To: Design
Subject: Kick-off, electronic 12-channel pipette, 0.2 to 10 µL

Laboratories that fill 96-well plates by hand want to do a whole row at once without thumb strain. We will make them a hand-held, battery-powered pipette that fills and empties twelve disposable tips together. Plan for 5,000 a year at a factory cost of €150.

**Use**
- 0.2 to 10 µL, set in 0.1 µL steps; accuracy to ISO 8655.
- A full 10 µL stroke, either way, within 3 s.
- Twenty plates (160 full fill-and-deliver cycles) away from the stand.
- The thumb throws off all twelve tips with 20 N at most when each tip holds with 3 N. That control must survive 100 N.
- The head turns all round on the handle and comes off for cleaning and greasing. Turning it must never loosen it.
- It survives 20 N across the end of the head.

**Size**
- At most 260 mm long, 130 mm across the head and 260 g.

**Fits**
- 96-well plates and tip racks: 9 mm pitch.
- Standard 10 µL tips, which need a taper 3.1 mm across the end, widening 0.07 mm per mm for 8 mm.
- Our charging stand: a peg 8 mm across and 1.5 mm long enters the back, a magnet sits 13 mm above the peg, and two sprung contacts 10 mm apart meet the top end.

**Environment**
- 15 to 40 °C, sample vapour inside the head, wiping with 70% ethanol outside. No autoclaving.

**Our shop**
We are a small maker of laboratory instruments. The tool budget covers 20 moulds at most. Assembly is by hand, and we have no plastics welding.

# The design

**Twelve pistons on one bar**

The dose decides the head, so I start with the piston. At 1 mm diameter, 13 mm of stroke sweeps 0.785 × 13 = 10.2 µL, and I add 2 mm below home to blow out the last drop. A 0.7 mm piston would need 30.6 mm in place of those 15 mm. The extra 15.6 mm appears in the head and again in the handle, which takes a 232 mm instrument to 263 mm, over the limit. A 1.5 mm piston is shorter, but every position error then costs 2.25 times the volume. I keep 1 mm.

Each piston slides through a fixed, greased O-ring in the top of its tip cone, so the cone is also the cylinder. The ring's 1.02 mm cord sits in a 0.83 mm gap. That is 19% of squeeze, or about 17% once stretch has thinned the cord. A cap holds it down. The cones are PVDF for the vapour, and are moulded along their axis so that no seam crosses the tip's taper. The pistons are stainless wire, headed and then ground. At 60,000 of each a year both routes pay.

All twelve pistons hang from one bar. Guiding it on two columns outside the row is the obvious way, but with bushes and walls the columns bring the head to about 130 mm, the whole allowance, and two bores must then agree. I use one 3 mm ground stem in the middle. It runs in a bronze bush just above the cones and by an acetal ring in the neck tube, 55 mm apart between centres at home. The clearances let the bar's ends rock by about 0.04 mm each way. The piston heads can shift 0.15 mm sideways, so no piston is forced against its seal, and an O-ring under each head takes out end play.

Bar and neck tube are aluminium. Together they hold about 6.8 cm³; in steel they would add 35 g and take 230 g to 265 g, over the limit.

**Turning a motor into 0.1 µL**

A spring in the neck tube pushes the bar up, and the drive only pushes it down. Rod and stem just touch, so the head can swivel and come off without a coupling, and thread play is always taken up the same way. The spring gives 0.59 N/mm × 21.9 mm = 13 N at the top stop and 23 N at the bottom. I estimate seal drag at 4 N fresh and 9 N aged, so the worst load is 32 N.

An M4 × 0.7 screw turns that into 32 × 1.77 × 0.24 = 14 N mm. A bought 30:1 gear motor should stall at about 32 N mm on a 4.8 V pack. A 100:1 version has torque to spare, but at 240 rpm it needs 18 turns / 4 per second = 4.5 s, and the brief allows 3 s. Screw and motor lie in line, since a motor alongside would need another gear pair and the length is available. A clip on the screw passes the thrust to a ball bearing, and the motor floats 0.5 mm each way.

For counting, the €150 decides. In place of a motor with its own encoder I press a moulded two-vane wheel on the rear shaft and read it with two light gates on the board. That gives 8 counts a motor turn and 240 a screw turn, or 0.0023 µL each. A third gate finds home on every cycle. The wheel carries a drum for a small solenoid brake. The thread locks by itself too, so the brake is insurance that costs current.

**Throwing off tips with 20 N**

Twelve tips at 3 N hold with 36 N. I make the head's housing itself slide down as the ejector, with a plate of twelve collars snapped into its mouth. A thumb lever and a long link form a toggle that drives a slider against the housing's round collar. The slider runs 2.6 mm idle, and when the first tips are met a thumb on the front of its rest has a gain of about 1.3. Pushing all tips at once would still take (36 + 4) / 1.3 = 31 N. So the outer eight collars get lugs of two lengths, and the tips leave four at a time: (12 + 4) / 1.3 = 12 N, perhaps 14 N with friction. With the thumb 6 mm further back the gain is only 0.8, and 16 / 0.8 = 20 N plus friction is over the limit, so the rest must be reshaped to keep the thumb at its front. A plain push slide would need 16 N plus friction, too near the limit.

At full squeeze the link lands on the lever's mount, so a hard thumb loads the mount and not the head.

**A neck that turns but does not undo**

If the head screwed straight into the handle, swivelling would loosen it. It screws into a brass bush that turns in the handle against a friction O-ring. To remove the head, a 2 mm pin through the handle's neck locks the bush.

The handle is two PC-ABS shells with 1.8 mm walls, and the neck is their weak place. 20 N at the head's mouth acts 109 mm from the bush's upper seat, and the seats are 14 mm apart, so the lower one sees 20 × 109 / 14 = 156 N trying to part the shells. A turned steel cup over their ends holds them. Its 0.5 mm wall alone carries 78 N / 0.83 mm² = 94 MPa in plain pull, where 303 steel yields at about 200 MPa. Bending comes on top.

**Eighteen moulds and a screwdriver**

At this volume most plastic pieces are moulded, with glass-filled nylon for frame, chassis and thumb lever, and acetal where things slide or snap. The frame round the cones is two identical halves from one tool. Guide ring and spring seat are turned. That makes 18 moulds; a second frame tool and moulds for those two rings would make 21. Screws, pins, presses, snaps and a little glue replace welding.

Motor, solenoid, gates, switch, display, bearing, O-rings and fasteners are bought, as is the 100 mAh four-cell pack. It drops into its bay onto two sprung pins, without a plug.

Seals and caps go into the cones first. Stem, guide ring, spring, tube, bar and pistons are built as one group, and the cones slide onto the pistons. The frame closes round all this, and ejector spring, housing and plate follow. The handle is built face down in its front shell: window, display, keys, button, board, chassis, drive, toggle, back shell, pack and cover. The steel cup goes on, and the head screws in.

**Against the brief**

- Pitch and tip taper: met, 9 mm and 3.1 mm widening 0.07 per mm.
- Range and steps: steps met, at about 44 counts per 0.1 µL. The 10.2 µL swept leaves only 2% for the stretch of the air above the liquid, so a delivered 10 µL is to be tested.
- ISO 8655: to be tested. At 0.2 µL, a full rock from one side to the other during the stroke, 0.08 mm, would cost 0.06 µL at the outer channels, where the standard allows 0.24 µL systematic and 0.16 µL random error.
- Stroke time: to be tested; I expect 1.6 s up and 2 s down.
- 160 cycles: to be tested; about 0.5 mAh each gives 200.
- Ejection at 20 N: missed with the thumb far back, until the rest is reshaped; then to be tested, as is 100 N on the lever.
- Swivel all round and removal: met, though removal needs the pin, and greasing the pistons means taking off plate and housing and opening the frame. That turning never loosens the head is to be tested with a side load on it, when the bush drags harder; the tightening torque must first be worked out from that drag.
- 20 N across the head: only the pull in the steel cup is worked out; its bending must be too, and the whole path is to be tested.
- Length 232 mm, head 117.6 mm, mass 230 g: met.
- Stand: the hole narrows to 8.2 mm for the 8 mm peg and is 1.8 mm deep to the pack, with magnet plate and contacts at the given spacings: met. The magnet's hold is to be tested.
- Temperature, ethanol and vapour in the head: to be tested, PC-ABS at its screw bosses above all; if they crack, the shells need another plastic.
- 20 moulds and no welding: met, with 18.
- €150: not costed. Served by the identical frame halves, the moulded encoder wheel and one O-ring size for seals and piston heads.

The weak spots I accept: with aged seals the spring has only 13 N against 9 N at the top of the stroke, so greasing matters, and the 9 N has yet to be measured. The lugs push eight of the tips on one side only. The small pack saves mass but ties the user to the stand.

design.py (build123d, millimetres) builds the pieces and their assembly, and ends with product, the parts list, where each made piece names the folder of its shop programs. Its other words: bodies: what moves as one, the first standing still; joins: how the copies of a body hold; joints: a tree, each at 0 in the pose drawn; after: joints that move first; holds_by: the pair that keeps a setting, or hand, or load; lifted: off the floor for this move; stops: copies that meet at the end of a range; loops: pins that close a linkage; couples: gears, screws, belts and cables; followers: pushed along until they touch; springs: their two ends; order: each copy with the way it comes from, and how far; show: about six seconds of the product at work; stands: false if it is held, hung or bolted down; comes_out: pulls right out; limbs: a latch, tab or flap that bends as part of its piece; yearly: how many are made in a year; spec: the ratings, loads, sizes and flows of such a product; aside: pushed off its place meanwhile; harnesses: wires and cables with their ends, holds and runs, cut to length. Part 1 of 2:

FILE: design.py
"""Electronic 12-channel pipette, 0.2 to 10 µL."""

from functools import cache
from math import acos, atan2, cos, degrees, dist, hypot, radians, sin

from build123d import *


# The pipette's axis is X, from the cones to the top end; Y points to the ejector lever, Z out of the display.
DRAFT, WALL = 1, 1.8
PILOT_D, CLEAR_D, BOSS_D = 1.45, 2.0, 4.4  # for the 1.8 thread-forming screws
DOWEL_D, DOWEL_L = 1.8, 1.6  # moulded on frame and chassis
PIN_D, PIN_TIGHT, PIN_FREE = 2, 1.96, 2.1  # knurled pins, and their holes in the mouldings

# Channels. Sizes in the head run from the cones' ends.
CHANNELS, PITCH, TIPS_X = 12, 9, -108.5  # pitch 9 of the 96-well plate
ROW = [(i - (CHANNELS - 1) / 2) * PITCH for i in range(CHANNELS)]
CONE_D, CONE_TAPER, CONE_FIT = 3.1, 0.07, 8  # standard tip cone 10
CONE_STEP, CONE_SHOULDER, SEAL_X, SEAL_D, SEAL_ROOM, CONE_L, CAP_T = 10, 26, 28, 2.66, 1.16, 32, 1
RING_BORE, RING_CORD, RING_PRESSED = 0.74, 1.02, 0.8  # O-ring AS568-001, as seal and as spring under each piston's head
PISTON_D, PISTON_L, PISTON_POINT, PISTON_HEAD_D, PISTON_HEAD = 1, 28.5, 0.6, 2.2, 0.6
STROKE, BLOW_OUT, OVERRUN = 13, 2, 0.8  # 10.2 µL above home, where the pistons are drawn
TRAVEL = [-BLOW_OUT - OVERRUN, STROKE + OVERRUN]  # from stop to stop
BAR_X, BAR_L, BAR_W, POCKET_D, STRIP_T = 41, 104, 6.35, 3.5, 0.8  # 1/4 inch square bar
BAR_SCREWS = [k * PITCH for k in range(-5, 6, 2)]
STEM_D, STEM_X, STEM_L, GUIDE_T, GUIDE_NOSE, SPIGOT_D, SPIGOT_L = 3, 20.4, 74, 2, 1, 7.2, 9.5
TAIL_X, TAIL_D, TAIL_L = 34.5, 5, 2
CLIP_D, STEM_CLIP_D, CLIP_T, CLIP_GROOVE = 3.2, 2.3, 0.6, 0.7  # DIN 6799 3.2 and 2.3

# Head housing: place, half width, half height of its narrow side, half width and height of its face
HEAD = [(16, 58.8, 8, 52.5, 11.6), (67.5, 58.3, 4.8, 52, 9.3), (81.5, 54.6, 4.2, 50.5, 8.7), (83, 52.6, 2.5, 48.5, 5.5)]
RIDGE_END, RIDGE_END_H = 102, 11.15  # beyond the shoulder, the ridge runs on as an eight-sided neck
BLENDS = [(8.2, 5.8, 12), (9.1, 6.1, 11.55), (9.4, 6.4, 11.4), (9.4, 6.4, 8.2)]  # of the ridge into the faces: half width of its foot and its crest, height
MOUTH_X, SHOULDER_X, COLLAR_END, COLLAR_D = HEAD[0][0], HEAD[-1][0], 108, 22.2
EJECTOR_END, LUG_STEP, PLATE_X = 6.9, 0.6, 15
SLIDE, IDLE = 6.67, 2.6  # the slider's stroke until the knee lands, and its run before it meets the head
EJECT, EJECT_SPARE, PLATE_T, BARB_X = SLIDE - IDLE, 0.3, 2, 26
FRAME_X, FRAME_TOP, FRAME_W, FRAME_H = PLATE_X + PLATE_T, SHOULDER_X - WALL - EJECT - EJECT_SPARE, 54.2, 5.2
FRAME_WALL, FRAME_RIB, FRAME_R = 1.6, 1.5, 0.8  # and the radius of its inside corners
FRAME_SCREWS, FRAME_DOWEL = [(21.5, 5 * PITCH), (21.5, -2 * PITCH), (70.5, 9.8)], (21.5, 4 * PITCH)  # from each side
TUBE_X, TUBE_D, TUBE_BORE, TUBE_NECK, TUBE_PEG, PEG_D = 63.3, 12.7, 9.5, 7, 8, 3
NECK_THREAD, NECK_PITCH, NECK_THREAD_L, BUSH_THREAD_L = 10, 1, 10.5, 11.5  # M10 x 1

# Handle. Sizes run from its lower end.
NECK, FLAT, LENGTH, LEFT, RIGHT, FRONT = 11.25, 6, 123.5, 12.5, -17.5, 13.5
MID = (LEFT + RIGHT) / 2
GRIP_X, PANEL_X, PANEL_END, COVER_X, COVER_Z = 17, 73, 117.5, 88.5, -5.5
GRIP_PLAN = [(GRIP_X, -FLAT), (26, RIGHT), (118, RIGHT), (120.8, RIGHT + 1.5), (LENGTH, MID - 8),
             (LENGTH, MID + 8), (120.8, LEFT - 1.5), (118, LEFT), (26, LEFT), (GRIP_X, FLAT)]
PANEL_PLAN = [(PANEL_X, -FLAT), (81.5, -16), (PANEL_END, -16), (PANEL_END, 9.8), (81.5, 9.8), (PANEL_X, FLAT)]
GRIP = [(GRIP_X, NECK, -FLAT), (PANEL_X, FRONT, -FLAT), (79, FRONT, -11), (LENGTH, FRONT, -11)]  # place, height of the front, edge of the back
SHELL_SCREWS = [(28, MID + 10.6, -7.3), (28, MID - 10.6, -5.5)]  # x, y, seat
COVER_SCREWS = [(118.5, MID + 10.2, -7.3), (118.5, MID - 10.2, -7.3)]
LIP = (31, 115.5)  # of the back shell, in a rebate of the front
HOOK_W, HOOK_FOOT, HOOK_TIP = 16, 79, (74, -38)
KEEPER_X, KEEPER, KEEPER_T, PEG_HOLE_X, PEG_HOLE_D = 108.5, 14.5, 0.46, 95.5, 9
DISPLAY_AT, DISPLAY, GLASS, GLASS_T, WINDOW_T = (99.6, 3.7), (27, 7.4), (30, 9.4), 2, 0.75
ELASTOMER_W, FOAM, FOAM_T = 1.6, (30, 7.7), 2
KEYPAD_AT, KEY, KEY_PITCH, KEY_TOP, KEY_TRAVEL, MAT_T = (99.1, -9.4), (6.5, 3.2), (10.3, 5.5), 14, 0.7, 1
BUTTON_AT, BUTTON_L, BUTTON_W, BUTTON_TOP, BUTTON_SKIRT, BUTTON_WALL = (70, 2.1, 8.55), 23, 5.9, 16.5, 1.3, 1.3
SWITCH_X, SWITCH_BODY, SWITCH_H, SWITCH_TRAVEL = 55, (4.7, 3.5), 2.5, 0.7
BUTTON_SWING = round(degrees(SWITCH_TRAVEL / (BUTTON_AT[0] - SWITCH_X + 0.7)), 2)  # until the switch bottoms
BOARD_Z, BOARD_T, BOARD_END = 6.8, 0.8, 121.3
BOARD_TOP = BOARD_Z + BOARD_T
BOARD_SCREWS = [(80.8, -2.7), (117.5, -1.5)]
BOARD_POSTS = [(x, y) for x in (93, 114) for y in (-12.5, 7.5)]
CONTACTS, CONTACT_W, CONTACT_T, CONTACT_R, CONTACT_FOOT, CONTACT_H = [MID - 5, MID + 5], 2.8, 0.3, 0.9, 5, 7.5
PACK_X, PACK, PACK_Z = 103.3, (23, 21, 10.5), -4.2
BAY_X, BAY_Z, BAY_WALL, BAY_R = COVER_X + 1.5, -1.5, WALL - 0.15, 0.8  # the battery bay's floor, sides and corners
PACK_PADS, PAD_Z, WELL_Z = [(112, MID - 2.5), (112, MID + 2.5)], 1.15, 1.35  # at one end, so that a reversed pack makes no contact
MOTOR_SOCKET, BRAKE_SOCKET = (58.8, -11.8), (65.6, -11.8)

# Swivel and drive
BUSH_X, BUSH_END, BUSH_BORE, BUSH_COLLAR_D, BUSH_RING_D = 0.3, 18, 9, 14.2, 11.3
NECK_WALL, BUSH_RIB = 4, 15.2  # the bush's collar lies between them
BUSH_RING = (BUSH_RIB + BUSH_END) / 2
LOCK_X, LOCK_D = 13.2, 2.1  # a 2 mm pin, put in here, holds the bush while the head is screwed on or off
BAND_D, BAND_BORE, BAND_X, BAND_L, BAND_FLOOR, BAND_HOLE, BAND_SEAT = 15.875, 14.875, -0.2, 2.5, 0.8, 10.2, TUBE_D + 0.04
BAND_ROOM = BAND_X + BAND_L + 0.2
MOTOR_X, MOTOR_L, MOTOR_W, MOTOR_H, SHAFT_D, SHAFT_FLAT, SHAFT_L = 57.2, 24, 12, 10, 3, 1, 10  # N20 gear motor
GEARING, ROTOR_D, ROTOR_END, TAG_Y, MOTOR_FLOAT = 30, 1, 30, 4, 0.5  # its rear shaft and tags
SCREW_D, LEAD, SCREW_END, SCREW_HEAD_D, SCREW_TOP, SET_SCREW_X = 4, 0.7, 16, 7, 52.8, 49.7  # M4
BEARING_X, BEARING_D, BEARING_W = 41.5, 9, 4  # 684
NUT_X, NUT_D, NUT_L = 25.5, 6, 5
WHEEL_D, WHEEL_T, VANES, DRUM_D, DRUM_L = 11, 0.8, 2, 6, 3.4
WHEEL_X = MOTOR_X + ROTOR_END - WHEEL_T / 2  # flush with the shaft's end
COUNT_GATES = [(WHEEL_X, -1.9), (WHEEL_X, 1.9)]  # 45° apart on the wheel: direction, and 240 counts of 0.0023 µL to a turn of the screw
BRAKE_X, BRAKE_LIFT, SHOE_D, SHOE_T = WHEEL_X - (WHEEL_T + DRUM_L) / 2, 0.6, 2, 1
SHOE_Y = 0.04 - DRUM_D / 2 - SHOE_T
SOLENOID_Y, SOLENOID = -7.4, (7, 7, 6)
HOME_GATE, GATE_H = (NUT_X, -7.6), 2.9  # the flag cuts its beam at home
CHASSIS_SCREWS, EAR_T, BOARD_RESTS = [(44.5, 8.3), (44.5, -13.4), (72, -13.4)], 2, (30, 46.5)

# Ejector toggle
PIVOT, KNEE, FOOT = (82.3, 14), (68.8, 26.4), (10.5, 9.4)
LINK_W, WEB_T, FORK_GAP, KNEE_R = 8, 3.6, 3.9, 2.6
HUB_D, HUB_FLAT = 6.2, 2.5  # a flat under the thumb lever's hub keeps the gate's vestige inside its circle
SLIDER_Y, SLIDER_END = 7.45, 18
RETURN_AT, RETURN_END = (NECK_WALL, 8.5, 5.1), 15.8  # the return spring, beside the slider
HUMP = [(60, LEFT), (87.3, 15.9)]
MOUNT_X0, MOUNT_X1 = 55, 86.6

CUT = Mode.SUBTRACT


def drawn(outline, z0, z1, draft):
    """A sketch at height z0, drawn to z1 and narrowing by its draft on the way."""
    with BuildPart() as part:
        extrude(outline, abs(z1 - z0), taper=draft)
        if part.part.center().Z * (z1 - z0) < 0:
            mirror(about=Plane.XY, mode=Mode.REPLACE)
    return Pos(0, 0, z0) * part.part


def prism(points, z0, z1, draft=DRAFT, r=0, inset=0):
    with BuildSketch() as outline:
        Polygon(*points, align=None)
        if inset:
            offset(amount=-inset, kind=Kind.INTERSECTION)
        if r:
            fillet(outline.vertices(), r)
    return drawn(outline.sketch, z0, z1, draft)


def block(x0, x1, y0, y1, z0, z1, draft=DRAFT, r=0):
    return prism([(x0, y0), (x1, y0), (x1, y1), (x0, y1)], z0, z1, draft, r)


def pad(at, size, z0, z1, more=0, draft=DRAFT, r=0):
    """A block about a centre, larger by more on each side."""
    dx, dy = size[0] / 2 + more, size[1] / 2 + more
    return block(at[0] - dx, at[0] + dx, at[1] - dy, at[1] + dy, z0, z1, draft, r)


def peg(at, d, z0, z1, draft=0.75):
    with BuildSketch() as outline, Locations(at[:2]):
        Circle(d / 2)
    return drawn(outline.sketch, z0, z1, draft)


def eased(shape, r):
    """A drawn shape with all its edges rounded, but for those round its foot."""
    foot = shape.bounding_box().min.Z + 0.01
    return shape.fillet(r, [e for e in shape.edges() if e.center().Z > foot])


def turned(*rows):
    """A round piece about X, from the corners (x, diameter) of its section."""
    with BuildPart() as part:
        with BuildSketch():
            Polygon(*[(x, d / 2) for x, d in rows], align=None)
        revolve(axis=Axis.X)
    return part.part


def rod(d, x0, x1, bore=0):
    return turned((x0, bore), (x0, d), (x1, d), (x1, bore))


def dowel(at):
    return peg(at, DOWEL_D, 0, -DOWEL_L)


def dowel_hole(at):
    return peg(at, DOWEL_D + 0.1, 0, DOWEL_L + 0.4, 0)


def lofted(sections, inset=0, r=0):
    """A faceted body along X through sections (x, corners)."""
    with BuildPart() as part:
        for x, corners in sections:
            with BuildSketch(Plane.YZ.offset(x)) as outline:
                Polygon(*corners, align=None)
                if inset:
                    offset(amount=-inset, kind=Kind.INTERSECTION)
                if r:
                    fillet(outline.vertices(), r)
        loft(ruled=True)
    return part.part


def octagon(w, side, face, h):
    return [(w, -side), (w, side), (face, h), (-face, h), (-w, side), (-w, -side), (-face, -h), (face, -h)]


def both(half):
    """A drafted half and its twin under the parting."""
    return half + half.mirror(Plane.XY)


def from_pin(pin, *points):
    return [(x - pin[0], y - pin[1]) for x, y in points]


# ---------------------------------------------------------------- head

def make_tip_cone():
    """Tip cone and cylinder in one; the seal, in silicone grease, and its cap sit in its top"""
    with BuildPart() as part:
        add(turned((0, 1.3), (0, CONE_D), (CONE_FIT, CONE_D + CONE_TAPER * CONE_FIT), (CONE_SHOULDER, 4), (CONE_SHOULDER, 5.5), (CONE_L, 5.62),
                   (CONE_L, 3.4), (SEAL_X + SEAL_ROOM + 0.6, 3.4), (SEAL_X + SEAL_ROOM - 0.3, SEAL_D), (SEAL_X, SEAL_D), (SEAL_X, 1.7), (CONE_STEP, 1.38), (CONE_STEP, 1.1)))
    return part.part


def make_seal_cap():
    """Holds the O-ring down in its pocket and guides the piston"""
    end = SEAL_X + SEAL_ROOM - CONE_L
    with BuildPart() as part:
        add(turned((end, 1.15), (end, 2.7), (end + 0.9, 3.45), (0, 3.45), (0, 5.6), (CAP_T, 5.6), (CAP_T, 1.6), (CAP_T - 0.4, 1.15)))
    return part.part


def make_piston():
    """Ground pin with a head"""
    with BuildPart() as part:
        add(turned((-PISTON_L, 0), (-PISTON_L, 0.6), (PISTON_POINT - PISTON_L, PISTON_D), (0, PISTON_D), (0, PISTON_HEAD_D), (PISTON_HEAD, PISTON_HEAD_D), (PISTON_HEAD, 0)))
        fillet(part.faces().sort_by(Axis.X)[-1].edges(), 0.2)
    return part.part


POCKET_L, BAR_BORE, BAR_TAP, BAR_DRILL = PISTON_HEAD + RING_PRESSED, STEM_D - 0.03, 3.9, 4.8


def make_piston_bar():
    """Lies on z = 0. An O-ring presses each piston's head on the floor of its pocket, and lets it give sideways"""
    with BuildPart() as part:
        with BuildSketch():
            Rectangle(BAR_W, BAR_L)
        extrude(amount=BAR_W)
        Hole(BAR_BORE / 2)
        with Locations(*[(0, y) for y in ROW]):
            Hole(POCKET_D / 2, POCKET_L)
        with Locations(*[(0, y) for y in BAR_SCREWS]):  # M2
            add(along_z(turned((0, 0), (0, 2), (BAR_TAP, 2), (BAR_TAP, 1.6), (BAR_DRILL, 1.6), (BAR_DRILL + 0.48, 0))), mode=CUT)
    return part.part


STRIP_HOLES = [(0, STEM_D + 0.3), *[(y, 1.3) for y in ROW], *[(y, 2.2) for y in BAR_SCREWS]]


def make_piston_strip():
    """Closes the bar's pockets and squeezes the rings in them"""
    with BuildPart() as part:
        with BuildSketch():
            RectangleRounded(BAR_W, BAR_L, 1)
            for y, d in STRIP_HOLES:
                with Locations((0, y)):
                    Circle(d / 2, mode=CUT)
        extrude(amount=STRIP_T)
    return part.part


GUIDE_X = 89.65  # where the spring bears on the guide ring
STEM_CLIPS = [BAR_X + BAR_W, GUIDE_X + GUIDE_T + GUIDE_NOSE]


def make_stem():
    """Ground rod through the piston bar. It runs in the tail bush below and by the guide ring above, 55 apart"""
    with BuildPart() as part:
        add(rod(STEM_D, 0, STEM_L))
        chamfer(part.edges().filter_by(GeomType.CIRCLE), 0.25)
        with Locations(*[(x + CLIP_T - STEM_X, 0) for x in STEM_CLIPS]):
            add(rod(STEM_D, -CLIP_GROOVE, 0, STEM_CLIP_D), mode=CUT)
    return part.part


GUIDE_D, GUIDE_BORE, NOSE_D, SEAT_D, SEAT_BORE, TAIL_BORE = TUBE_BORE - 0.06, STEM_D - 0.03, 8.8, TUBE_BORE + 0.06, STEM_D + 0.5, STEM_D + 0.02


def spigot(d):
    """A flange with a spigot inside the piston spring, which keeps the coils off the tube's bore"""
    return [(-SPIGOT_L, SPIGOT_D - 1), (1 - SPIGOT_L, SPIGOT_D), (0, SPIGOT_D), (0, d - 0.3), (0.3, d)]


def spring_guide(d, bore):
    return turned((-SPIGOT_L, bore), *spigot(d), (GUIDE_T, d), (GUIDE_T, bore))


def make_guide_ring():
    """Tight on the stem, it runs in the neck tube; its nose is the upper stop"""
    with BuildPart() as part:
        add([spring_guide(GUIDE_D, GUIDE_BORE), rod(NOSE_D, GUIDE_T, GUIDE_T + GUIDE_NOSE, GUIDE_BORE)])
    return part.part


def make_spring_seat():
    """Pressed into the neck tube, it shuts the spring in and is clear of the stem"""
    return spring_guide(SEAT_D, SEAT_BORE)


def make_tail_bush():
    return rod(TAIL_D, 0, TAIL_L, TAIL_BORE)


def frame_hollows():
    """Rooms for cones and piston bar, seats for cones, tail bush and neck tube. The draft of two ribs wedges cones and caps endwise."""
    inner, deep, rib, top = FRAME_W - FRAME_WALL, FRAME_H - FRAME_WALL, FRAME_RIB, FRAME_TOP - FRAME_WALL
    caps, floor = CONE_L + CAP_T, BAR_X - STRIP_T + TRAVEL[0]
    rooms = [block(x0, x1, -inner, inner, 0, deep, 0.5) for x0, x1 in ((FRAME_X + rib, CONE_SHOULDER - rib), (CONE_SHOULDER, caps), (caps + rib, TUBE_X - WALL))]
    rooms[2] -= block(caps, floor, -3.6, 3.6, deep, 0, 0.5)  # round the tail bush; the pistons' lower stop
    rooms += [prism([(TUBE_X, s * 8.2), (TUBE_X, s * 49.8), (top, s * 19.7), (top, s * 8.2)], 0, deep) for s in (-1, 1)]
    rooms = [eased(room, FRAME_R / 2 if k == 1 else FRAME_R) for k, room in enumerate(rooms)]  # the outer cones stand close to the corners of theirs
    seat = turned((FRAME_X - 1, 0), (FRAME_X - 1, 3.95), (21, 3.95), (21, 4.1), (CONE_L, 4.1), (CONE_L, 1.6), (floor, 1.6), (floor, 0))
    stem = [rod(STEM_D + 0.3, FRAME_X - 1, BAR_X), rod(TAIL_D - 0.03, TAIL_X, TAIL_X + TAIL_L), rod(6.6, TUBE_X - 3, TUBE_X + 1)]
    tube = rod(TUBE_D - 0.04, TUBE_X - 1, FRAME_TOP + 1) & block(TUBE_X, FRAME_TOP + 5, -10, 10, 0, 10, 0.5)
    slit = block(TUBE_X, FRAME_TOP + 1, -25, 25, 0, 0.1)  # lets the upper screws draw the halves onto the tube
    return [*rooms, *[Pos(0, y) * seat for y in ROW], *stem, tube, slit]


def make_frame_half():
    """Two of these, face to face, carry the cones, stop the piston bar and grip the neck tube"""
    with BuildPart() as part:
        add(eased(prism([(FRAME_X, -FRAME_W), (TUBE_X, -FRAME_W), (FRAME_TOP, -20), (FRAME_TOP, 20), (TUBE_X, FRAME_W), (FRAME_X, FRAME_W)], 0, FRAME_H), FRAME_R + FRAME_WALL))
        add(rod(TUBE_D + 3.4, TUBE_X - 5, FRAME_TOP + 1) & block(TUBE_X - WALL, FRAME_TOP, -10, 10, 0, 10))
        add(frame_hollows(), mode=CUT)
        add(peg((TUBE_X + TUBE_PEG, 0), PEG_D - 0.04, TUBE_D / 2 + 0.5, TUBE_BORE / 2 + 0.1, 0))
        add([peg((x, side * y), 3.9, FRAME_H - 1, 0) for x, y in [*FRAME_SCREWS, FRAME_DOWEL] for side in (-1, 1)])
        add(dowel(FRAME_DOWEL))
        add(dowel_hole((FRAME_DOWEL[0], -FRAME_DOWEL[1])), mode=CUT)
        add([peg((x, side * y), d, 0, FRAME_H, 0) for x, y in FRAME_SCREWS for side, d in ((1, CLEAR_D), (-1, PILOT_D))], mode=CUT)
    return part.part


TUBE_L = BAND_X - TIPS_X - TUBE_X  # to the shoulder
TUBE_BORE_L, TUBE_DRILL, RELIEF_D, RELIEF_W = 42.5, TUBE_BORE - 0.2, 8.6, 1.5


def make_neck_tube():
    """Houses the piston spring, guides stem and housing and screws into the swivel bush"""
    end = TUBE_L + NECK_THREAD_L
    with BuildPart() as part:
        add(turned((0, TUBE_BORE), (0, TUBE_D - 0.6), (0.3, TUBE_D), (TUBE_L, TUBE_D), (TUBE_L, RELIEF_D), (TUBE_L + RELIEF_W, RELIEF_D), (TUBE_L + RELIEF_W, NECK_THREAD),
                   (end - 0.6, NECK_THREAD), (end, NECK_THREAD - 1.2), (end, TUBE_NECK), (TUBE_BORE_L + 1.19, TUBE_NECK),
                   (TUBE_BORE_L + 0.5, TUBE_DRILL), (TUBE_BORE_L, TUBE_DRILL), (TUBE_BORE_L, TUBE_BORE)))
        add(peg((TUBE_PEG, 0), PEG_D, -TUBE_D, TUBE_D, 0), mode=CUT)
    return part.part


def ridged(w, side, face, h, foot, crest, top):
    quarter = [(w, side), (face, h), (foot, h), (crest, top)]
    half = quarter + [(-y, z) for y, z in quarter[::-1]]
    return half + [(-y, -z) for y, z in half]


@cache
def head_body(wall=0):
    """The housing's outside, or with wall the room in it."""
    rows = [*HEAD[:2], (SHOULDER_X - wall, *HEAD[2][1:])] if wall else HEAD
    bore, step = COLLAR_D - 2 * wall, RIDGE_END - wall / 2
    neck = [(rows[2][0] - wall / 2, BLENDS[2][2]), (RIDGE_END, RIDGE_END_H)]
    case = lofted([(x, ridged(*s, *blend)) for (x, *s), blend in zip(rows, BLENDS)], wall, 4 - wall)
    if wall:
        case = case.fillet(wall / 2, case.faces().sort_by(Axis.X)[-1].edges())
    with BuildPart() as part:
        add(lofted([(x, octagon(h, h - NECK + FLAT, h - NECK + FLAT, h)) for x, h in neck], wall, 3 - wall))
        add(turned((0, 0), (0, bore + 7), (step - 4, bore + 7), (step, bore - 1), (step, 0)), mode=Mode.INTERSECT)
        add(case)
        add(turned((97, 0), (97, bore), (COLLAR_END - wall - 0.4, bore - 0.2), (COLLAR_END - wall, bore - 1), (COLLAR_END - wall, 0)))
    return part.part


def barb_window(side, reach=3):
    """In the housing's narrow side"""
    return pad((BARB_X + 1.8, side * (HEAD[0][1] - 2.5 + reach / 2)), (3.6, reach), -2.8, 2.8, draft=0)


def make_head_housing():
    """Slides down over the frame to throw the tips off."""
    with BuildPart() as part:
        add(head_body())
        add(head_body(WALL), mode=CUT)
        add(rod(TUBE_D + 0.25, COLLAR_END - 3, COLLAR_END), mode=CUT)
        for side in (-1, 1):
            add(barb_window(side), mode=CUT)
    return part.part


LUGS = [(y, LUG_STEP * (abs(y) // (2 * PITCH))) for y in ROW if abs(y) > 2 * PITCH]  # behind the outer collars, so that the tips go four at a time


def make_ejector_plate():
    """A collar round each cone bears on the rim of its tip; two barbs hold it in the housing."""
    mouth, arm = octagon(*HEAD[0][1:]), HEAD[0][1] - WALL - 0.2
    with BuildPart() as part:
        add(lofted([(PLATE_X, mouth), (MOUTH_X, mouth)], 0.9, 3))
        add(lofted([(MOUTH_X, mouth), (FRAME_X, mouth)], WALL + 0.15, 2.2))
        with Locations(*[(0, y) for y in ROW]):
            add(turned((EJECTOR_END, 0), (EJECTOR_END, 5), (EJECTOR_END + 2, 6.3), (PLATE_X, 6.5), (PLATE_X, 0)))
            add(turned((EJECTOR_END, 0), (EJECTOR_END, 3.9), (FRAME_X, 4.1), (FRAME_X, 0)), mode=CUT)
        for y, length in LUGS:
            with BuildSketch(Plane.XY.shift_origin((EJECTOR_END, y, 0)).rotated((-150, 0, 0))):
                Polygon((1.5, 2), (1.5, 2.9), (-length, 2.85), (-length, 2.03), align=None)
            revolve(axis=Axis((0, y, 0), (1, 0, 0)), revolution_arc=120)
        for turn in (0, 180):
            hook = prism([(FRAME_X - 0.5, arm - 1.3), (BARB_X + 3, arm - 1.1), (BARB_X + 3, arm - 0.2), (BARB_X + 0.6, arm + 0.75), (BARB_X + 0.03, arm + 0.75), (BARB_X + 0.03, arm - 0.1), (FRAME_X - 0.5, arm)], -3, 3, 0)
            add(Rot(turn, 0, 0) * (hook & lofted([(x, [(50, -h), (60, -h), (60, h), (50, h)]) for x, h in ((MOUTH_X, 2.6), (BARB_X + 3, 2.4))])))
    return part.part


# ---------------------------------------------------------------- handle

def front_z(x):
    return NECK + (FRONT - NECK) * (x - GRIP_X) / (PANEL_X - GRIP_X)


@cache
def handle_body(wall=0):
    """The handle's outside, or with wall the room in it: an eight-sided neck, a roofed grip and a level panel."""
    a, b = LEFT + 1, RIGHT - 1
    roof = [(x, [(a, -5.8), (a, z - 2.2), (FLAT, z), (-FLAT, z), (b, z - 3.5), (b, -5), (back, -NECK), (FLAT, -NECK)]) for x, z, back in GRIP]
    neck = octagon(NECK + 1, FLAT - 1, FLAT, NECK)
    with BuildPart() as part:
        add(lofted(roof, wall) & both(prism(GRIP_PLAN, 0, 15, inset=wall)))
        if not wall:
            sides = part.faces().filter_by(lambda f: 0 < f.normal_at().Z < 0.1 and f.center().X > 27)
            fillet([e for e in sides.edges() if e.bounding_box().min.Z > 5], 1)
        if wall == WALL:
            sides = part.faces().filter_by(lambda f: abs(f.normal_at().Z) < 0.1 and f.center().X > 27)
            fillet([e for e in sides.edges() if all(abs(v.Z) > 3 for v in e.vertices())], WALL / 2)
        add(lofted([(0, neck), (27, neck)], wall) & both(block(wall, 28, wall - NECK, NECK - wall, 0, 15)))
        add(prism(PANEL_PLAN, 5, FRONT - wall, inset=wall))
    return part.part


def rim(inset, z0, z1):
    """The handle's outline at the parting."""
    return block(inset, 27, inset - NECK, NECK - inset, z0, z1, 0) + prism(GRIP_PLAN, z0, z1, 0, inset=inset)


def boss(at, z0, z1, d=BOSS_D):
    """A screw boss, joined to the nearer side wall."""
    wall_y = LEFT if at[1] > 0 else RIGHT
    return (peg(at, d, z0, z1) + pad((at[0], (at[1] + wall_y) / 2), (d - 1.6, abs(wall_y - at[1])), z0, z1)) & handle_body(0.9)


def band_groove():
    """In the handle's lower end"""
    end = BAND_X + BAND_FLOOR + 0.2
    return turned((0, 0), (0, BAND_D + 0.7), (BAND_ROOM, BAND_D + 0.6), (BAND_ROOM, BAND_BORE - 0.08), (end, BAND_BORE - 0.14), (end, 0))


def lock_hole():
    return Pos(LOCK_X) * Rot(0, 0, -90) * rod(LOCK_D, 0, NECK + 1)


def make_neck_band():
    """A cup over the shells' ends, which keeps them shut. The head clamps it to the swivel bush; with the head off, it slips off"""
    seat = BUSH_X - BAND_X
    with BuildPart() as part:
        add(turned((0, BAND_HOLE), (0, BAND_D), (BAND_L, BAND_D), (BAND_L, BAND_BORE + 0.3), (BAND_L - 0.3, BAND_BORE),
                   (BAND_FLOOR, BAND_BORE), (BAND_FLOOR, BAND_SEAT), (seat, BAND_SEAT), (seat, BAND_HOLE)))
    return part.part


@cache
def shell_half(side):
    """What front (1) and back (-1) have alike: wall, hump, seats for the swivel bush, channel for slider and return spring."""
    with BuildPart() as part:
        add(handle_body())
        add(prism([(HUMP[0][0] - 8, LEFT - 1), (89.2, LEFT - 1), HUMP[1]], 0, 6 * side))
        add(handle_body(WALL), mode=CUT)
        # End wall and rib that the bush turns in, and the slider's ledge between them
        ribs = [(1, NECK_WALL, -NECK, NECK, 0), (BUSH_RIB, BUSH_END, -NECK, SLIDER_Y + 1.5, 0), (3, BUSH_RIB + 1, 5.8, SLIDER_Y + 1.5, 3)]
        add([block(*plan, 10.5 * side, z * side, 0.5) & handle_body(0.9) for *plan, z in ribs])
        split(keep=Keep.TOP if side > 0 else Keep.BOTTOM, bisect_by=Plane.XY)
        add([rod(TUBE_D + 0.1, -1, BUSH_END + 1), rod(BUSH_COLLAR_D + 0.2, NECK_WALL, BUSH_RIB), band_groove(), lock_hole()], mode=CUT)
        # Channel for the slider's rail and the return spring, flush with the floor of the slot
        add(block(NECK_WALL - 0.1, SLIDER_END + 1, SLIDER_Y - 0.1, NECK - WALL + 0.25, 0, 6.2 * side) & handle_body(1.2), mode=CUT)
    return part.part


def side_slots():
    return [both(block(-1, SLIDER_END + 0.03, SLIDER_Y - 0.1, 15, 0, LINK_W / 2 + 0.2)), both(block(MOUNT_X0 - 0.1, MOUNT_X1 + 0.1, 9, 20, 0, LINK_W / 2 + 0.1))]


def keys(z):
    return [(KEYPAD_AT[0] + i * KEY_PITCH[0], KEYPAD_AT[1] + j * KEY_PITCH[1], z) for j in (0.5, -0.5) for i in (-1, 0, 1)]


def front_openings():
    """Display bevel, key recess, key holes and the start button's slot."""
    x, y, _ = BUTTON_AT
    half = BUTTON_W / 2 + 0.2
    slot = block(x - BUTTON_L - 0.4, x + 1.9, y - half, y + half, 10, 18, 0) & block(x - BUTTON_L - 0.4, x + 9, y - half, y + half, 10, 18, 0, half - 0.3)
    return [pad(DISPLAY_AT, DISPLAY, FRONT, FRONT - WALL, 0.9, 26), pad(KEYPAD_AT, (31.6, 11.2), FRONT, FRONT - 0.8, draft=30, r=1),
            *[pad(k, KEY, FRONT, FRONT - WALL, 0.2, 0, 0.8) for k in keys(0)], slot - block(x - 3.8, x + 9, y - 1.65, y + 1.65, 9, 19, 0, 0.5)]


def contact_notches():
    """In the top end. Their sides lean 3°, as the mould's halves shut beside them"""
    return [pad((LENGTH - 1, y), (4, CONTACT_W), 0, BOARD_TOP + CONTACT_T + 0.2, 0.53, 3) for y in CONTACTS]


def make_front_shell():
    ceiling, (bx, by, bz) = FRONT - WALL, BUTTON_AT
    with BuildPart() as part:
        add(shell_half(1))
        add(rim(0.9, 0, 1.1) & block(LIP[0] - 0.2, LIP[1] + 0.2, RIGHT, LEFT, 0, 2, 0), mode=CUT)
        # Inside: frame round the display, ribs on the key mat, seats for the button, posts on the board
        inside = [pad(DISPLAY_AT, GLASS, ceiling + 0.5, BOARD_TOP + 0.4, 1.3, 0.5)]
        inside += [pad((KEYPAD_AT[0] + i * KEY_PITCH[0], -10), (1.2, 13), ceiling + 0.5, BOARD_TOP + MAT_T - 0.1, draft=0.5) for i in (-1.5, -0.5, 0.5, 1.5)]
        inside += [pad((bx, by + s * 4.2), (4.6, 2), ceiling + 0.5, BOARD_TOP, draft=0.5) for s in (-1, 1)]
        inside += [peg(at, 2, ceiling, BOARD_TOP) for at in ((BOARD_RESTS[0], 2.5), (BOARD_RESTS[0], -2.5), (60, -8))]
        inside += [peg(at, 3.9, ceiling + 0.5, BOARD_TOP) for at in BOARD_SCREWS]
        add([s & handle_body(0.9) for s in inside])
        add(pad(DISPLAY_AT, GLASS, BOARD_TOP, ceiling, 0.13, 0.5), mode=CUT)
        add(pad((bx, by), (2, 12), BOARD_TOP, bz + 1.05, draft=0), mode=CUT)
        for at in BOARD_SCREWS:
            add(peg(at, PILOT_D, BOARD_TOP, FRONT - 1.1, 0), mode=CUT)
        for at, foot in [*[(at, 0) for at in SHELL_SCREWS + COVER_SCREWS], *[(at, EAR_T) for at in CHASSIS_SCREWS]]:
            add(boss(at, FRONT, foot))
            add(peg(at, PILOT_D + 0.06, foot, FRONT, 0.55) & handle_body(1.2), mode=CUT)
        # The block that the button forks round
        add(block(bx - 3.8, bx + 4.5, by - 1.65, by + 1.65, FRONT - 1, BUTTON_TOP + 0.1, r=0.5) - Pos(bx + 4.5, 0, FRONT - 0.3) * Rot(0, 42, 0) * block(-9, 9, -9, 9, 0, 5, 0))
        add(front_openings() + side_slots() + contact_notches(), mode=CUT)
    return part.part


def counterbores(screws):
    return [peg(at, 4, -NECK, at[2]) for at in screws]


def battery_bay():
    """The room behind the cover, with the well that the pack lies in."""
    back = block(COVER_X, LENGTH + 1, RIGHT - 1, LEFT + 1, -NECK - 1, COVER_Z, 0)
    room = eased(prism(GRIP_PLAN, -6, BAY_Z, inset=BAY_WALL), BAY_R) & block(COVER_X, LENGTH, RIGHT, LEFT, -7, 0, 0)
    return back + room + eased(pad((PACK_X, MID), PACK, BAY_Z, WELL_Z, 0.2), 0.6)


@cache
def finger_hook():
    (x, z), half = HOOK_TIP, HOOK_W / 2
    with BuildPart() as part:
        with BuildSketch(Plane.XZ.offset(-MID - HOOK_W)):
            with BuildLine():
                outer = Spline((COVER_X - 0.2, -10), (87.2, -23), (83, -33), HOOK_TIP)
                inner = Spline((HOOK_FOOT - 1.3, -10), (82.8, -16), (84, -23), (80.8, -31.2), (x, z + 2.4))
                Line(outer @ 0, inner @ 0)
                Line(outer @ 1, inner @ 1)
            make_face()
        extrude(amount=2 * HOOK_W)
        add(block(x - 0.4, COVER_X + 6, MID - half, MID + half, -10, z - 1, 0.6, 4.5), mode=Mode.INTERSECT)
        fillet([e for e in part.faces().filter_by(GeomType.EXTRUSION).edges() if e.center().Z < -NECK], 0.8)
    return part.part


def hook_core():
    """Hollows the hook's foot from inside"""
    return lofted([(x, [(MID - 6.2, -9), (MID + 6.2, -9), (MID + 6, z), (MID - 6, z)]) for x, z in ((81.5, -10.5), (84.6, -15), (86.2, -15))]) & block(81, 86.3, -20, 20, -9, -16, 2)


def make_back_shell():
    floor = WELL_Z + 1.4
    with BuildPart() as part:
        add(shell_half(-1))
        add((rim(1, -0.5, 1) - rim(WALL, -1, 2)) & block(*LIP, RIGHT, LEFT, -1, 2, 0))
        add(finger_hook())
        add(hook_core(), mode=CUT)
        # Floor of the battery bay, with posts under the board and tongues behind the contacts
        add(rim(0.9, BAY_Z - BAY_R, 0) & block(BAY_X, LENGTH, RIGHT, LEFT, -2, 1, 0))
        add(pad((PACK_X, MID), PACK, 0, floor, 1.5, r=1.5))
        add([peg(at, 2, floor - 0.5, BOARD_Z) for at in BOARD_POSTS])
        add([pad((LENGTH - 1.25, y), (1.3, CONTACT_W + 0.4), 0, BOARD_Z - 0.4) for y in CONTACTS])
        add(battery_bay(), mode=CUT)
        add([boss(at, -0.5, COVER_Z) for at in COVER_SCREWS])
        add([peg(at, 2.6, floor, WELL_Z) for at in PACK_PADS], mode=CUT)
        for at in SHELL_SCREWS:
            add(boss(at, -NECK, at[2] + 1.4, 6.4))
            add(boss(at, -NECK, 0))
        add([peg(at, CLEAR_D + 0.15, 0, -NECK, 0.55) for at in SHELL_SCREWS] + [peg(at, CLEAR_D + 0.15, COVER_Z - 0.5, 1, 0.55) for at in COVER_SCREWS], mode=CUT)
        add(counterbores(SHELL_SCREWS) + side_slots(), mode=CUT)
    return part.part


def peg_hole():
    return peg((PEG_HOLE_X, MID), PEG_HOLE_D, -NECK, WALL - NECK, 12)


def make_battery_cover():
    with BuildPart() as part:
        add(handle_body() & block(COVER_X + 0.15, LENGTH + 1, RIGHT - 1, LEFT + 1, -NECK - 1, COVER_Z - 0.02, 0))
        add(handle_body(WALL), mode=CUT)
        add(block(COVER_X + 0.15, COVER_X + 1.7, MID - 4, MID + 4, WALL - NECK - 0.2, WALL - NECK + 1.2, 0))  # its tongue hooks under the shell
        add(block(COVER_X - 1.3, COVER_X + 1, MID - 4, MID + 4, WALL - NECK + 0.1, WALL - NECK + 1.2, 0))
        for at in COVER_SCREWS:
            add(peg(at, 6.4, -NECK, COVER_Z - 0.02) & handle_body(0.9))
            add(peg(at, CLEAR_D, -NECK, 0, 0), mode=CUT)
        add(counterbores(COVER_SCREWS), mode=CUT)
        add(peg_hole(), mode=CUT)
        add(pad((KEEPER_X, MID), (KEEPER, KEEPER), -NECK, KEEPER_T + 0.1 - NECK, 0.15, r=2.1), mode=CUT)
        add(pad((119.3, MID), (5.4, 7.5), -NECK, 0.25 - NECK), mode=CUT)
    return part.part


def make_keeper_plate():
    """The charging stand's magnet holds on to it."""
    with BuildPart() as part:
        with BuildSketch():
            RectangleRounded(KEEPER, KEEPER, 2)
        extrude(amount=KEEPER_T)
    return part.part


def make_window():
    with BuildPart() as part:
        with BuildSketch():
            RectangleRounded(*GLASS, 0.5)
        extrude(amount=WINDOW_T)
    return part.part


def make_display_pad():
    """Foam that presses the glass against the window, beside its connector strip"""
    with BuildPart() as part:
        with BuildSketch():
            RectangleRounded(*FOAM, 0.5)
        extrude(amount=FOAM_T)
    return part.part


def key_hollow():
    return pad((0, 0), KEY, 0, 0.7, 0.5, 0, 1.2) + pad((0, 0), KEY, 0.7, 1.7, 0.5, 36, 1.2)


def make_key_mat():
    """Six keys on sloping webs; the stud under each is printed with conductive carbon"""
    top = KEY_TOP - BOARD_TOP
    with BuildPart() as part:
        add(pad((0, 0), (32.4, 11.8), 0, MAT_T, draft=0, r=0.8))
        with GridLocations(*KEY_PITCH, 3, 2):
            add(pad((0, 0), KEY, MAT_T, 2.3, 0.95, 36, 1.5))
            key = pad((0, 0), KEY, 2, top, r=0.7)
            add(key.fillet(0.3, key.edges().group_by(Axis.Z)[-1]))
            add(key_hollow(), mode=CUT)
            add(pad((0, 0), (4, 1.8), 1.8, KEY_TRAVEL, draft=5, r=0.6))
    return part.part


def button_hollow():
    """Two pockets, with the rib for the switch between them, and room in the skirt for the switch's body"""
    rib, foot = (SWITCH_X - BUTTON_AT[0], 0), BOARD_TOP + SWITCH_H - BUTTON_AT[2]
    room = block(1.2 - BUTTON_L, -5.4, -1.65, 1.65, 1, BUTTON_TOP - BUTTON_AT[2] - BUTTON_WALL, r=1.5)
    with BuildPart() as part:
        add(room - pad(rib, (1.4, 6), 8, 0, draft=0.5))
        fillet([e for e in part.edges() if e in part.edges().group_by(Axis.Z)[-1] or abs(e.center().X - rib[0]) < 1 and e.center().Z > foot], BUTTON_WALL / 2)
        add(pad(rib, SWITCH_BODY, 1, foot, 0.4, 0))
    return part.part


def make_start_button():
    """Rocks on two trunnions; a rib inside presses the start switch."""
    half, top, skirt = BUTTON_W / 2, BUTTON_TOP - BUTTON_AT[2], BUTTON_SKIRT
    with BuildPart() as part:
        add(block(-BUTTON_L, 9, -half, half, skirt, top, r=half - 0.3))
        fillet(part.edges().group_by(Axis.Z)[-1], 0.6)
        add(block(1.6, 10, -4, 4, 10, 0, 0.5) + block(-4, 10, -1.85, 1.85, 10, 0, 0.5, BUTTON_WALL / 2), mode=CUT)
        add(Pos(1.6, 0, top - 2.6) * Rot(0, 42, 0) * block(-9, 9, -9, 9, 0, 5, 0), mode=CUT)
        add(button_hollow(), mode=CUT)
        add(block(-BUTTON_L - 1.6, 0.8 - BUTTON_L, -1.3, 1.3, skirt - 0.2, front_z(BUTTON_AT[0] - BUTTON_L - 1.6) - WALL - BUTTON_AT[2], 0))  # its upper stop
        for side in (-1, 1):
            add(block(-1.3, 1.7, side * 1.76, side * half, -0.85, skirt, 0))
            add(Rot(0, 0, 90 * side) * rod(1.8, 2.2, 5.1))
    return part.part


def make_contact():
    """Charging contact: its foot is soldered on the board, its face stands in the top end"""
    t, r = CONTACT_T, CONTACT_R
    with BuildPart() as part:
        with BuildSketch(Plane.XZ) as side:
            Polygon((-CONTACT_FOOT, 0), (-t, 0), (-t, t - CONTACT_H), (0, t - CONTACT_H), (0, t), (-CONTACT_FOOT, t), align=None)
            fillet(side.vertices().sort_by_distance((0, t))[0], r + t)
            fillet(side.vertices().sort_by_distance((-t, 0))[0], r)
        extrude(amount=CONTACT_W / 2, both=True)
    return part.part


NOTCH_X = CHASSIS_SCREWS[2][0]
BOARD_PLAN = [(NUT_X - 2.1, -10.5), (55, -10.5), (55, -15.3), (NOTCH_X - 2.7, -15.3), (NOTCH_X - 2.7, -10.8), (NOTCH_X + 2.7, -10.8), (NOTCH_X + 2.7, -15.3), (116, -15.3),
              (116, -10.1), (BOARD_END, -10.1), (BOARD_END, 5.1), (116, 5.1), (116, 10.2), (50, 10.2), (50, 5.7), (NUT_X - 2.1, 5.7)]


def make_board():
    """Notched round the screw bosses"""
    with BuildPart() as part:
        with BuildSketch() as outline:
            Polygon(*BOARD_PLAN, align=None)
            fillet(outline.vertices(), 0.6)
            with Locations(*BOARD_SCREWS):
                Circle(CLEAR_D / 2, mode=CUT)
        extrude(amount=BOARD_T)
    return part.part


# ---------------------------------------------------------------- swivel and drive

BUSH_L, BUSH_COLLAR = BUSH_END - BUSH_X, (NECK_WALL + 0.03 - BUSH_X, BUSH_RIB - 0.1 - BUSH_X)


def make_swivel_bush():
    """Turns all round against its O-ring, so that swivelling cannot undo the head's thread"""
    with BuildPart() as part:
        add([rod(TUBE_D, 0, BUSH_L, BUSH_BORE), rod(BUSH_COLLAR_D, *BUSH_COLLAR, BUSH_BORE)])
        add(rod(NECK_THREAD, 0, BUSH_THREAD_L), mode=CUT)
        add(rod(TUBE_D, BUSH_RING - BUSH_X - 0.65, BUSH_RING - BUSH_X + 0.65, BUSH_RING_D), mode=CUT)
        add(Pos(-BUSH_X) * lock_hole(), mode=CUT)
    return part.part


CHASSIS_END, CHASSIS_SEAT = BUSH_END + 0.5 - MOTOR_X, BEARING_X - MOTOR_X
CASE_D, CASE_W, CASE_END = 11.6, MOTOR_W / 2 + 1.5, 19  # round the rod; half width and end round the motor
RAIL_END, RAIL_H = MOTOR_L + MOTOR_FLOAT + 1.1, 3
CHASSIS_BRAKE = (BRAKE_X - MOTOR_X, SOLENOID_Y - SOLENOID[1] / 2)
CHASSIS_EARS = [(x - MOTOR_X, y) for x, y in CHASSIS_SCREWS]
CHASSIS_DOWELS = [(x, -9.2) for x, _ in CHASSIS_EARS[1:]]


def chassis_hollows():
    """The motor's pocket only keeps it from turning: it is free along its axis, so all thrust goes through the bearing."""
    x0, seat, top, (bx, by) = CHASSIS_END - 1, CHASSIS_SEAT - 0.04, CHASSIS_SEAT + BEARING_W, CHASSIS_BRAKE
    return [
        turned((x0, 0), (x0, 8.9), (seat - 1.3, 8.9), (seat - 1.3, 7.8), (seat, 7.8), (seat, BEARING_D), (top, BEARING_D), (top, 7.8), (1, 7.8), (1, 0)),
        block(x0, NUT_X + TRAVEL[1] - MOTOR_X, -6.5, -3, 0, 0.9),  # the rod's wing runs here, and stops the nut short of the thread's end
        block(-MOTOR_FLOAT, MOTOR_L + MOTOR_FLOAT, -MOTOR_W / 2 - 0.12, MOTOR_W / 2 + 0.12, 0, MOTOR_H / 2 + 0.08, 0.5),
        block(MOTOR_L - 1, ROTOR_END + 3, -TAG_Y - 1, TAG_Y + 1, 0, BOARD_Z),  # for the motor's tags
        block(MOTOR_L + MOTOR_FLOAT + 1.2, ROTOR_END + 3, -6.1, 6.1, 0, BOARD_Z),  # and the wheel
        pad(CHASSIS_BRAKE, SOLENOID, 0, SOLENOID[2] / 2 + 0.03, 0.08, 0.5),
        pad((bx, SOLENOID_Y), (2.4, 5), 0, 1.2),  # for the brake's pin
        pad((bx - SOLENOID[0] / 2, by), (4, 3.2), 0, 1)]  # and its leads


@cache
def chassis_half():
    """Half of the case round rod, bearing, motor and brake, from the motor's face"""
    top = BOARD_Z - 0.05
    with BuildPart() as part:
        add(rod(CASE_D, CHASSIS_END - 1, 0) & block(CHASSIS_END, 1, -7, 7, 0, 7))
        add(block(-2, CASE_END, -CASE_W, CASE_W, 0, top, r=0.8))
        add(block(CASE_END - 2, RAIL_END, -CASE_W, CASE_W, 0, RAIL_H, r=0.8))
        add(pad(CHASSIS_BRAKE, SOLENOID, 0, SOLENOID[2] / 2 + 1.1, 1.15, r=0.8))
        add([pad((x, y / 2), (6.6, abs(y) + 4.2), 0, EAR_T, draft=0, r=0.8) for x, y in CHASSIS_EARS])
        add([pad((x - MOTOR_X, 0), (1.5, 7), 0, top) for x in BOARD_RESTS])
        add([peg(at, CLEAR_D, 0, EAR_T, 0) for at in CHASSIS_EARS] + chassis_hollows(), mode=CUT)
    return part.part


def make_chassis():
    """Lugs on both sides of two of the shell's bosses pass the thrust on"""
    with BuildPart() as part:
        add(chassis_half())
        add([dowel(at) for at in CHASSIS_DOWELS])
        add([pad((x + side * 2.65, y), (1.16, 2.4), EAR_T, EAR_T + 1.4, draft=2) for x, y in CHASSIS_EARS[:2] for side in (-1, 1)])
    return part.part


def make_chassis_cap():
    with BuildPart() as part:
        add(chassis_half())
        add([dowel_hole(at) for at in CHASSIS_DOWELS], mode=CUT)
        mirror(about=Plane.XY, mode=Mode.REPLACE)
    return part.part


SCREW_GROOVE, SCREW_SHOULDER = BEARING_X - CLIP_T, BEARING_X + BEARING_W + 0.04
SCREW_PILOT, SCREW_THREAD_END, SCREW_SOCKET = 1.2, SCREW_GROOVE - 1, SCREW_TOP - MOTOR_X + SHAFT_L

def make_lead_screw():
    """From its lower end: thread, run in PTFE grease, groove for the thrust clip, bearing seat, and a socket that the motor's shaft bottoms in"""
    top, shoulder, groove = SCREW_TOP - SCREW_END, SCREW_SHOULDER - SCREW_END, SCREW_GROOVE - SCREW_END
    with BuildPart() as part:
        add(turned((0, 0), (0, SCREW_D - 1), (SCREW_PILOT, SCREW_D - 1), (SCREW_PILOT + 0.5, SCREW_D), (shoulder, SCREW_D), (shoulder, 5.4), (shoulder + 0.5, 5.4), (shoulder + 0.5, SCREW_HEAD_D),
                   (top - 0.3, SCREW_HEAD_D), (top, SCREW_HEAD_D - 0.6), (top, SHAFT_D + 0.02), (top - SCREW_SOCKET, SHAFT_D + 0.02), (top - SCREW_SOCKET, 2.8), (top - SCREW_SOCKET - 0.5, 2.8), (top - SCREW_SOCKET - 1.34, 0)))
        add(rod(SCREW_D, groove, groove + CLIP_GROOVE, CLIP_D), mode=CUT)
        add(peg((SET_SCREW_X - SCREW_END, 0), 2, 0, SCREW_HEAD_D, 0), mode=CUT)
    return part.part


def make_nut():
    """Knurled outside"""
    with BuildPart() as part:
        add(turned((-NUT_L, SCREW_D), (-NUT_L, NUT_D - 0.6), (0.3 - NUT_L, NUT_D), (0, NUT_D), (0, SCREW_D)))
    return part.part


ROD_L, ROD_HOLLOW = NUT_X - (TIPS_X + STEM_X + STEM_L), 24


def rod_bore():
    return turned((0, 0), (0, NUT_D), (-NUT_L, NUT_D - 0.1), (-NUT_L, 4.75), (-ROD_HOLLOW, 4.25), (-ROD_HOLLOW, 0))


def make_drive_rod():
    """Carries the nut; its wing keeps it from turning and ends in the flag for the home gate"""
    flag = HOME_GATE[1]
    with BuildPart() as part:
        add(turned((0, 0), (0, 8.5), (-6.2, 8.3), (-6.2, 6.7), (-ROD_HOLLOW - 0.6, 6.2), (-ROD_HOLLOW - 2, 3.8), (-ROD_L, 3.4), (-ROD_L, 0)))
        add(lofted([(x, [(-3.5, -t), (-3.5, t), (flag + w, t), (flag + w, BOARD_Z - 1.9 + w), (flag - w, BOARD_Z - 1.9 + w), (flag - w, -t)][::-1]) for x, t, w in ((-4, 0.76, 0.42), (0, 0.8, 0.46))]))
        add(rod_bore(), mode=CUT)
    return part.part


def shaft(d, flat, x0, x1):
    return rod(d, x0, x1) - block(x0, x1, -d, d, flat, d, 0)


def make_encoder_wheel():
    """On the motor's rear shaft: vanes for the two light gates, and the drum that the brake's shoe rubs on"""
    end = -WHEEL_T / 2 - DRUM_L
    with BuildPart() as part:
        for k in range(VANES):
            with BuildSketch(Plane.XY.rotated((360 / VANES * (k - 0.25), 0, 0))):
                Rectangle(WHEEL_T, WHEEL_D / 2, align=(Align.CENTER, Align.MIN))
            revolve(axis=Axis.X, revolution_arc=180 / VANES)
        add(turned((WHEEL_T / 2, 0), (WHEEL_T / 2, DRUM_D + 0.05), (end, DRUM_D - 0.03), (end, 4.3), (-0.6, 4.2), (-0.6, 2.9), (end, 2.8), (end, 0)))
        add(rod(ROTOR_D - 0.05, -5, 1), mode=CUT)
    return part.part


def make_brake_shoe():
    """Rubber disc on the solenoid's pin; it stops the drum at any angle"""
    return peg((0, 0), SHOE_D, 0, SHOE_T, 0)


# ---------------------------------------------------------------- ejector toggle

def knee_slot():
    """The fork at the link's upper end."""
    x, y = from_pin(FOOT, KNEE)[0]
    return lofted([(x + dx, [(y - 8, -h), (y + 8, -h), (y + 8, h), (y - 8, h)]) for dx, h in ((-3.1, FORK_GAP / 2 - 0.05), (17, FORK_GAP / 2 + 0.15))])


def make_link():
    """An I-beam from the slider's pin to the knee."""
    knee = from_pin(FOOT, KNEE)[0]
    with BuildSketch() as outline:
        with BuildLine():
            back = ThreePointArc(from_pin(FOOT, (8.8, 10.2), (12.4, 16.2), (18, 19.6)))
            belly = ThreePointArc(from_pin(FOOT, (20.4, 15.1), (15.3, 12.8), (12.2, 8.6)))
            eye = CenterArc(knee, KNEE_R, 100.4, -180)
            Line(back @ 1, eye @ 0)
            Line(eye @ 1, belly @ 0)
            ThreePointArc(belly @ 1, (-0.8, -1.7), back @ 0)
        make_face()
    with BuildPart() as part:
        add(drawn(outline.sketch, 0, LINK_W / 2, DRAFT))
        add(block(-5, 12, -5, NECK + 1.2 - FOOT[1], WEB_T / 2, LINK_W, 0), mode=CUT)  # the tongue that lies in the slider
        add(prism(from_pin(FOOT, (11.6, 12.9), (14.2, 12.9), (16.8, 14.8), (20.2, 15.9), (64.6, 24.05), (64, 27.1), (18.3, 18.6), (14.3, 16.4)), LINK_W / 2, 1.1, r=0.4), mode=CUT)
        mirror(about=Plane.XY)
        add(knee_slot(), mode=CUT)
        add([peg(knee, PIN_TIGHT, -5, 5, 0), peg((0, 0), PIN_FREE, -5, 5, 0)], mode=CUT)
    return part.part


def make_thumb_lever():
    """The toggle's short link, with the curved thumb rest."""
    knee = from_pin(PIVOT, KNEE)[0]
    with BuildSketch() as rest:
        with BuildLine():
            top = Spline(from_pin(PIVOT, (71.9, 27.1), (78, 23.7), (84.5, 22.3), (91.4, 23)))
            under = Spline(from_pin(PIVOT, (71.7, 25.4), (77.5, 22.1), (84.5, 20.6), (91.4, 21.5)))
            Line(top @ 0, under @ 0)
            ThreePointArc(top @ 1, from_pin(PIVOT, (92.1, 22.3))[0], under @ 1)
        make_face()
    with BuildPart() as part:
        add(drawn(rest.sketch, 0, 5, DRAFT))
        add(prism(from_pin(PIVOT, (67.7, 24.3), (77, 18.9), (79.4, 15), (84.9, 15.5), (86, 17.2), (90.8, 21.7), (84.5, 21.5), (77.8, 22.9), (70.5, 27.5)), 0, WEB_T / 2, 0))
        add([peg(knee, 2 * KNEE_R - 0.3, 0, WEB_T / 2, 0), peg((0, 0), HUB_D, 0, WEB_T / 2, 0)])
        split(bisect_by=Plane.XZ.offset(HUB_FLAT), keep=Keep.BOTTOM)
        mirror(about=Plane.XY)
        add([peg(at, PIN_FREE, -5, 5, 0) for at in (knee, (0, 0))], mode=CUT)
    return part.part


def trough(x0, x1, y0):
    """A slot for a link's tongue, opening toward +Y."""
    return Rot(-90, 0, 0) * pad(((x0 + x1) / 2, 0), (x1 - x0, FORK_GAP), y0, y0 + 25, draft=-0.5)


def mount_trough():
    return trough(MOUNT_X0 + 3 - PIVOT[0], MOUNT_X1 - 0.9 - PIVOT[0], LEFT - WALL - PIVOT[1])
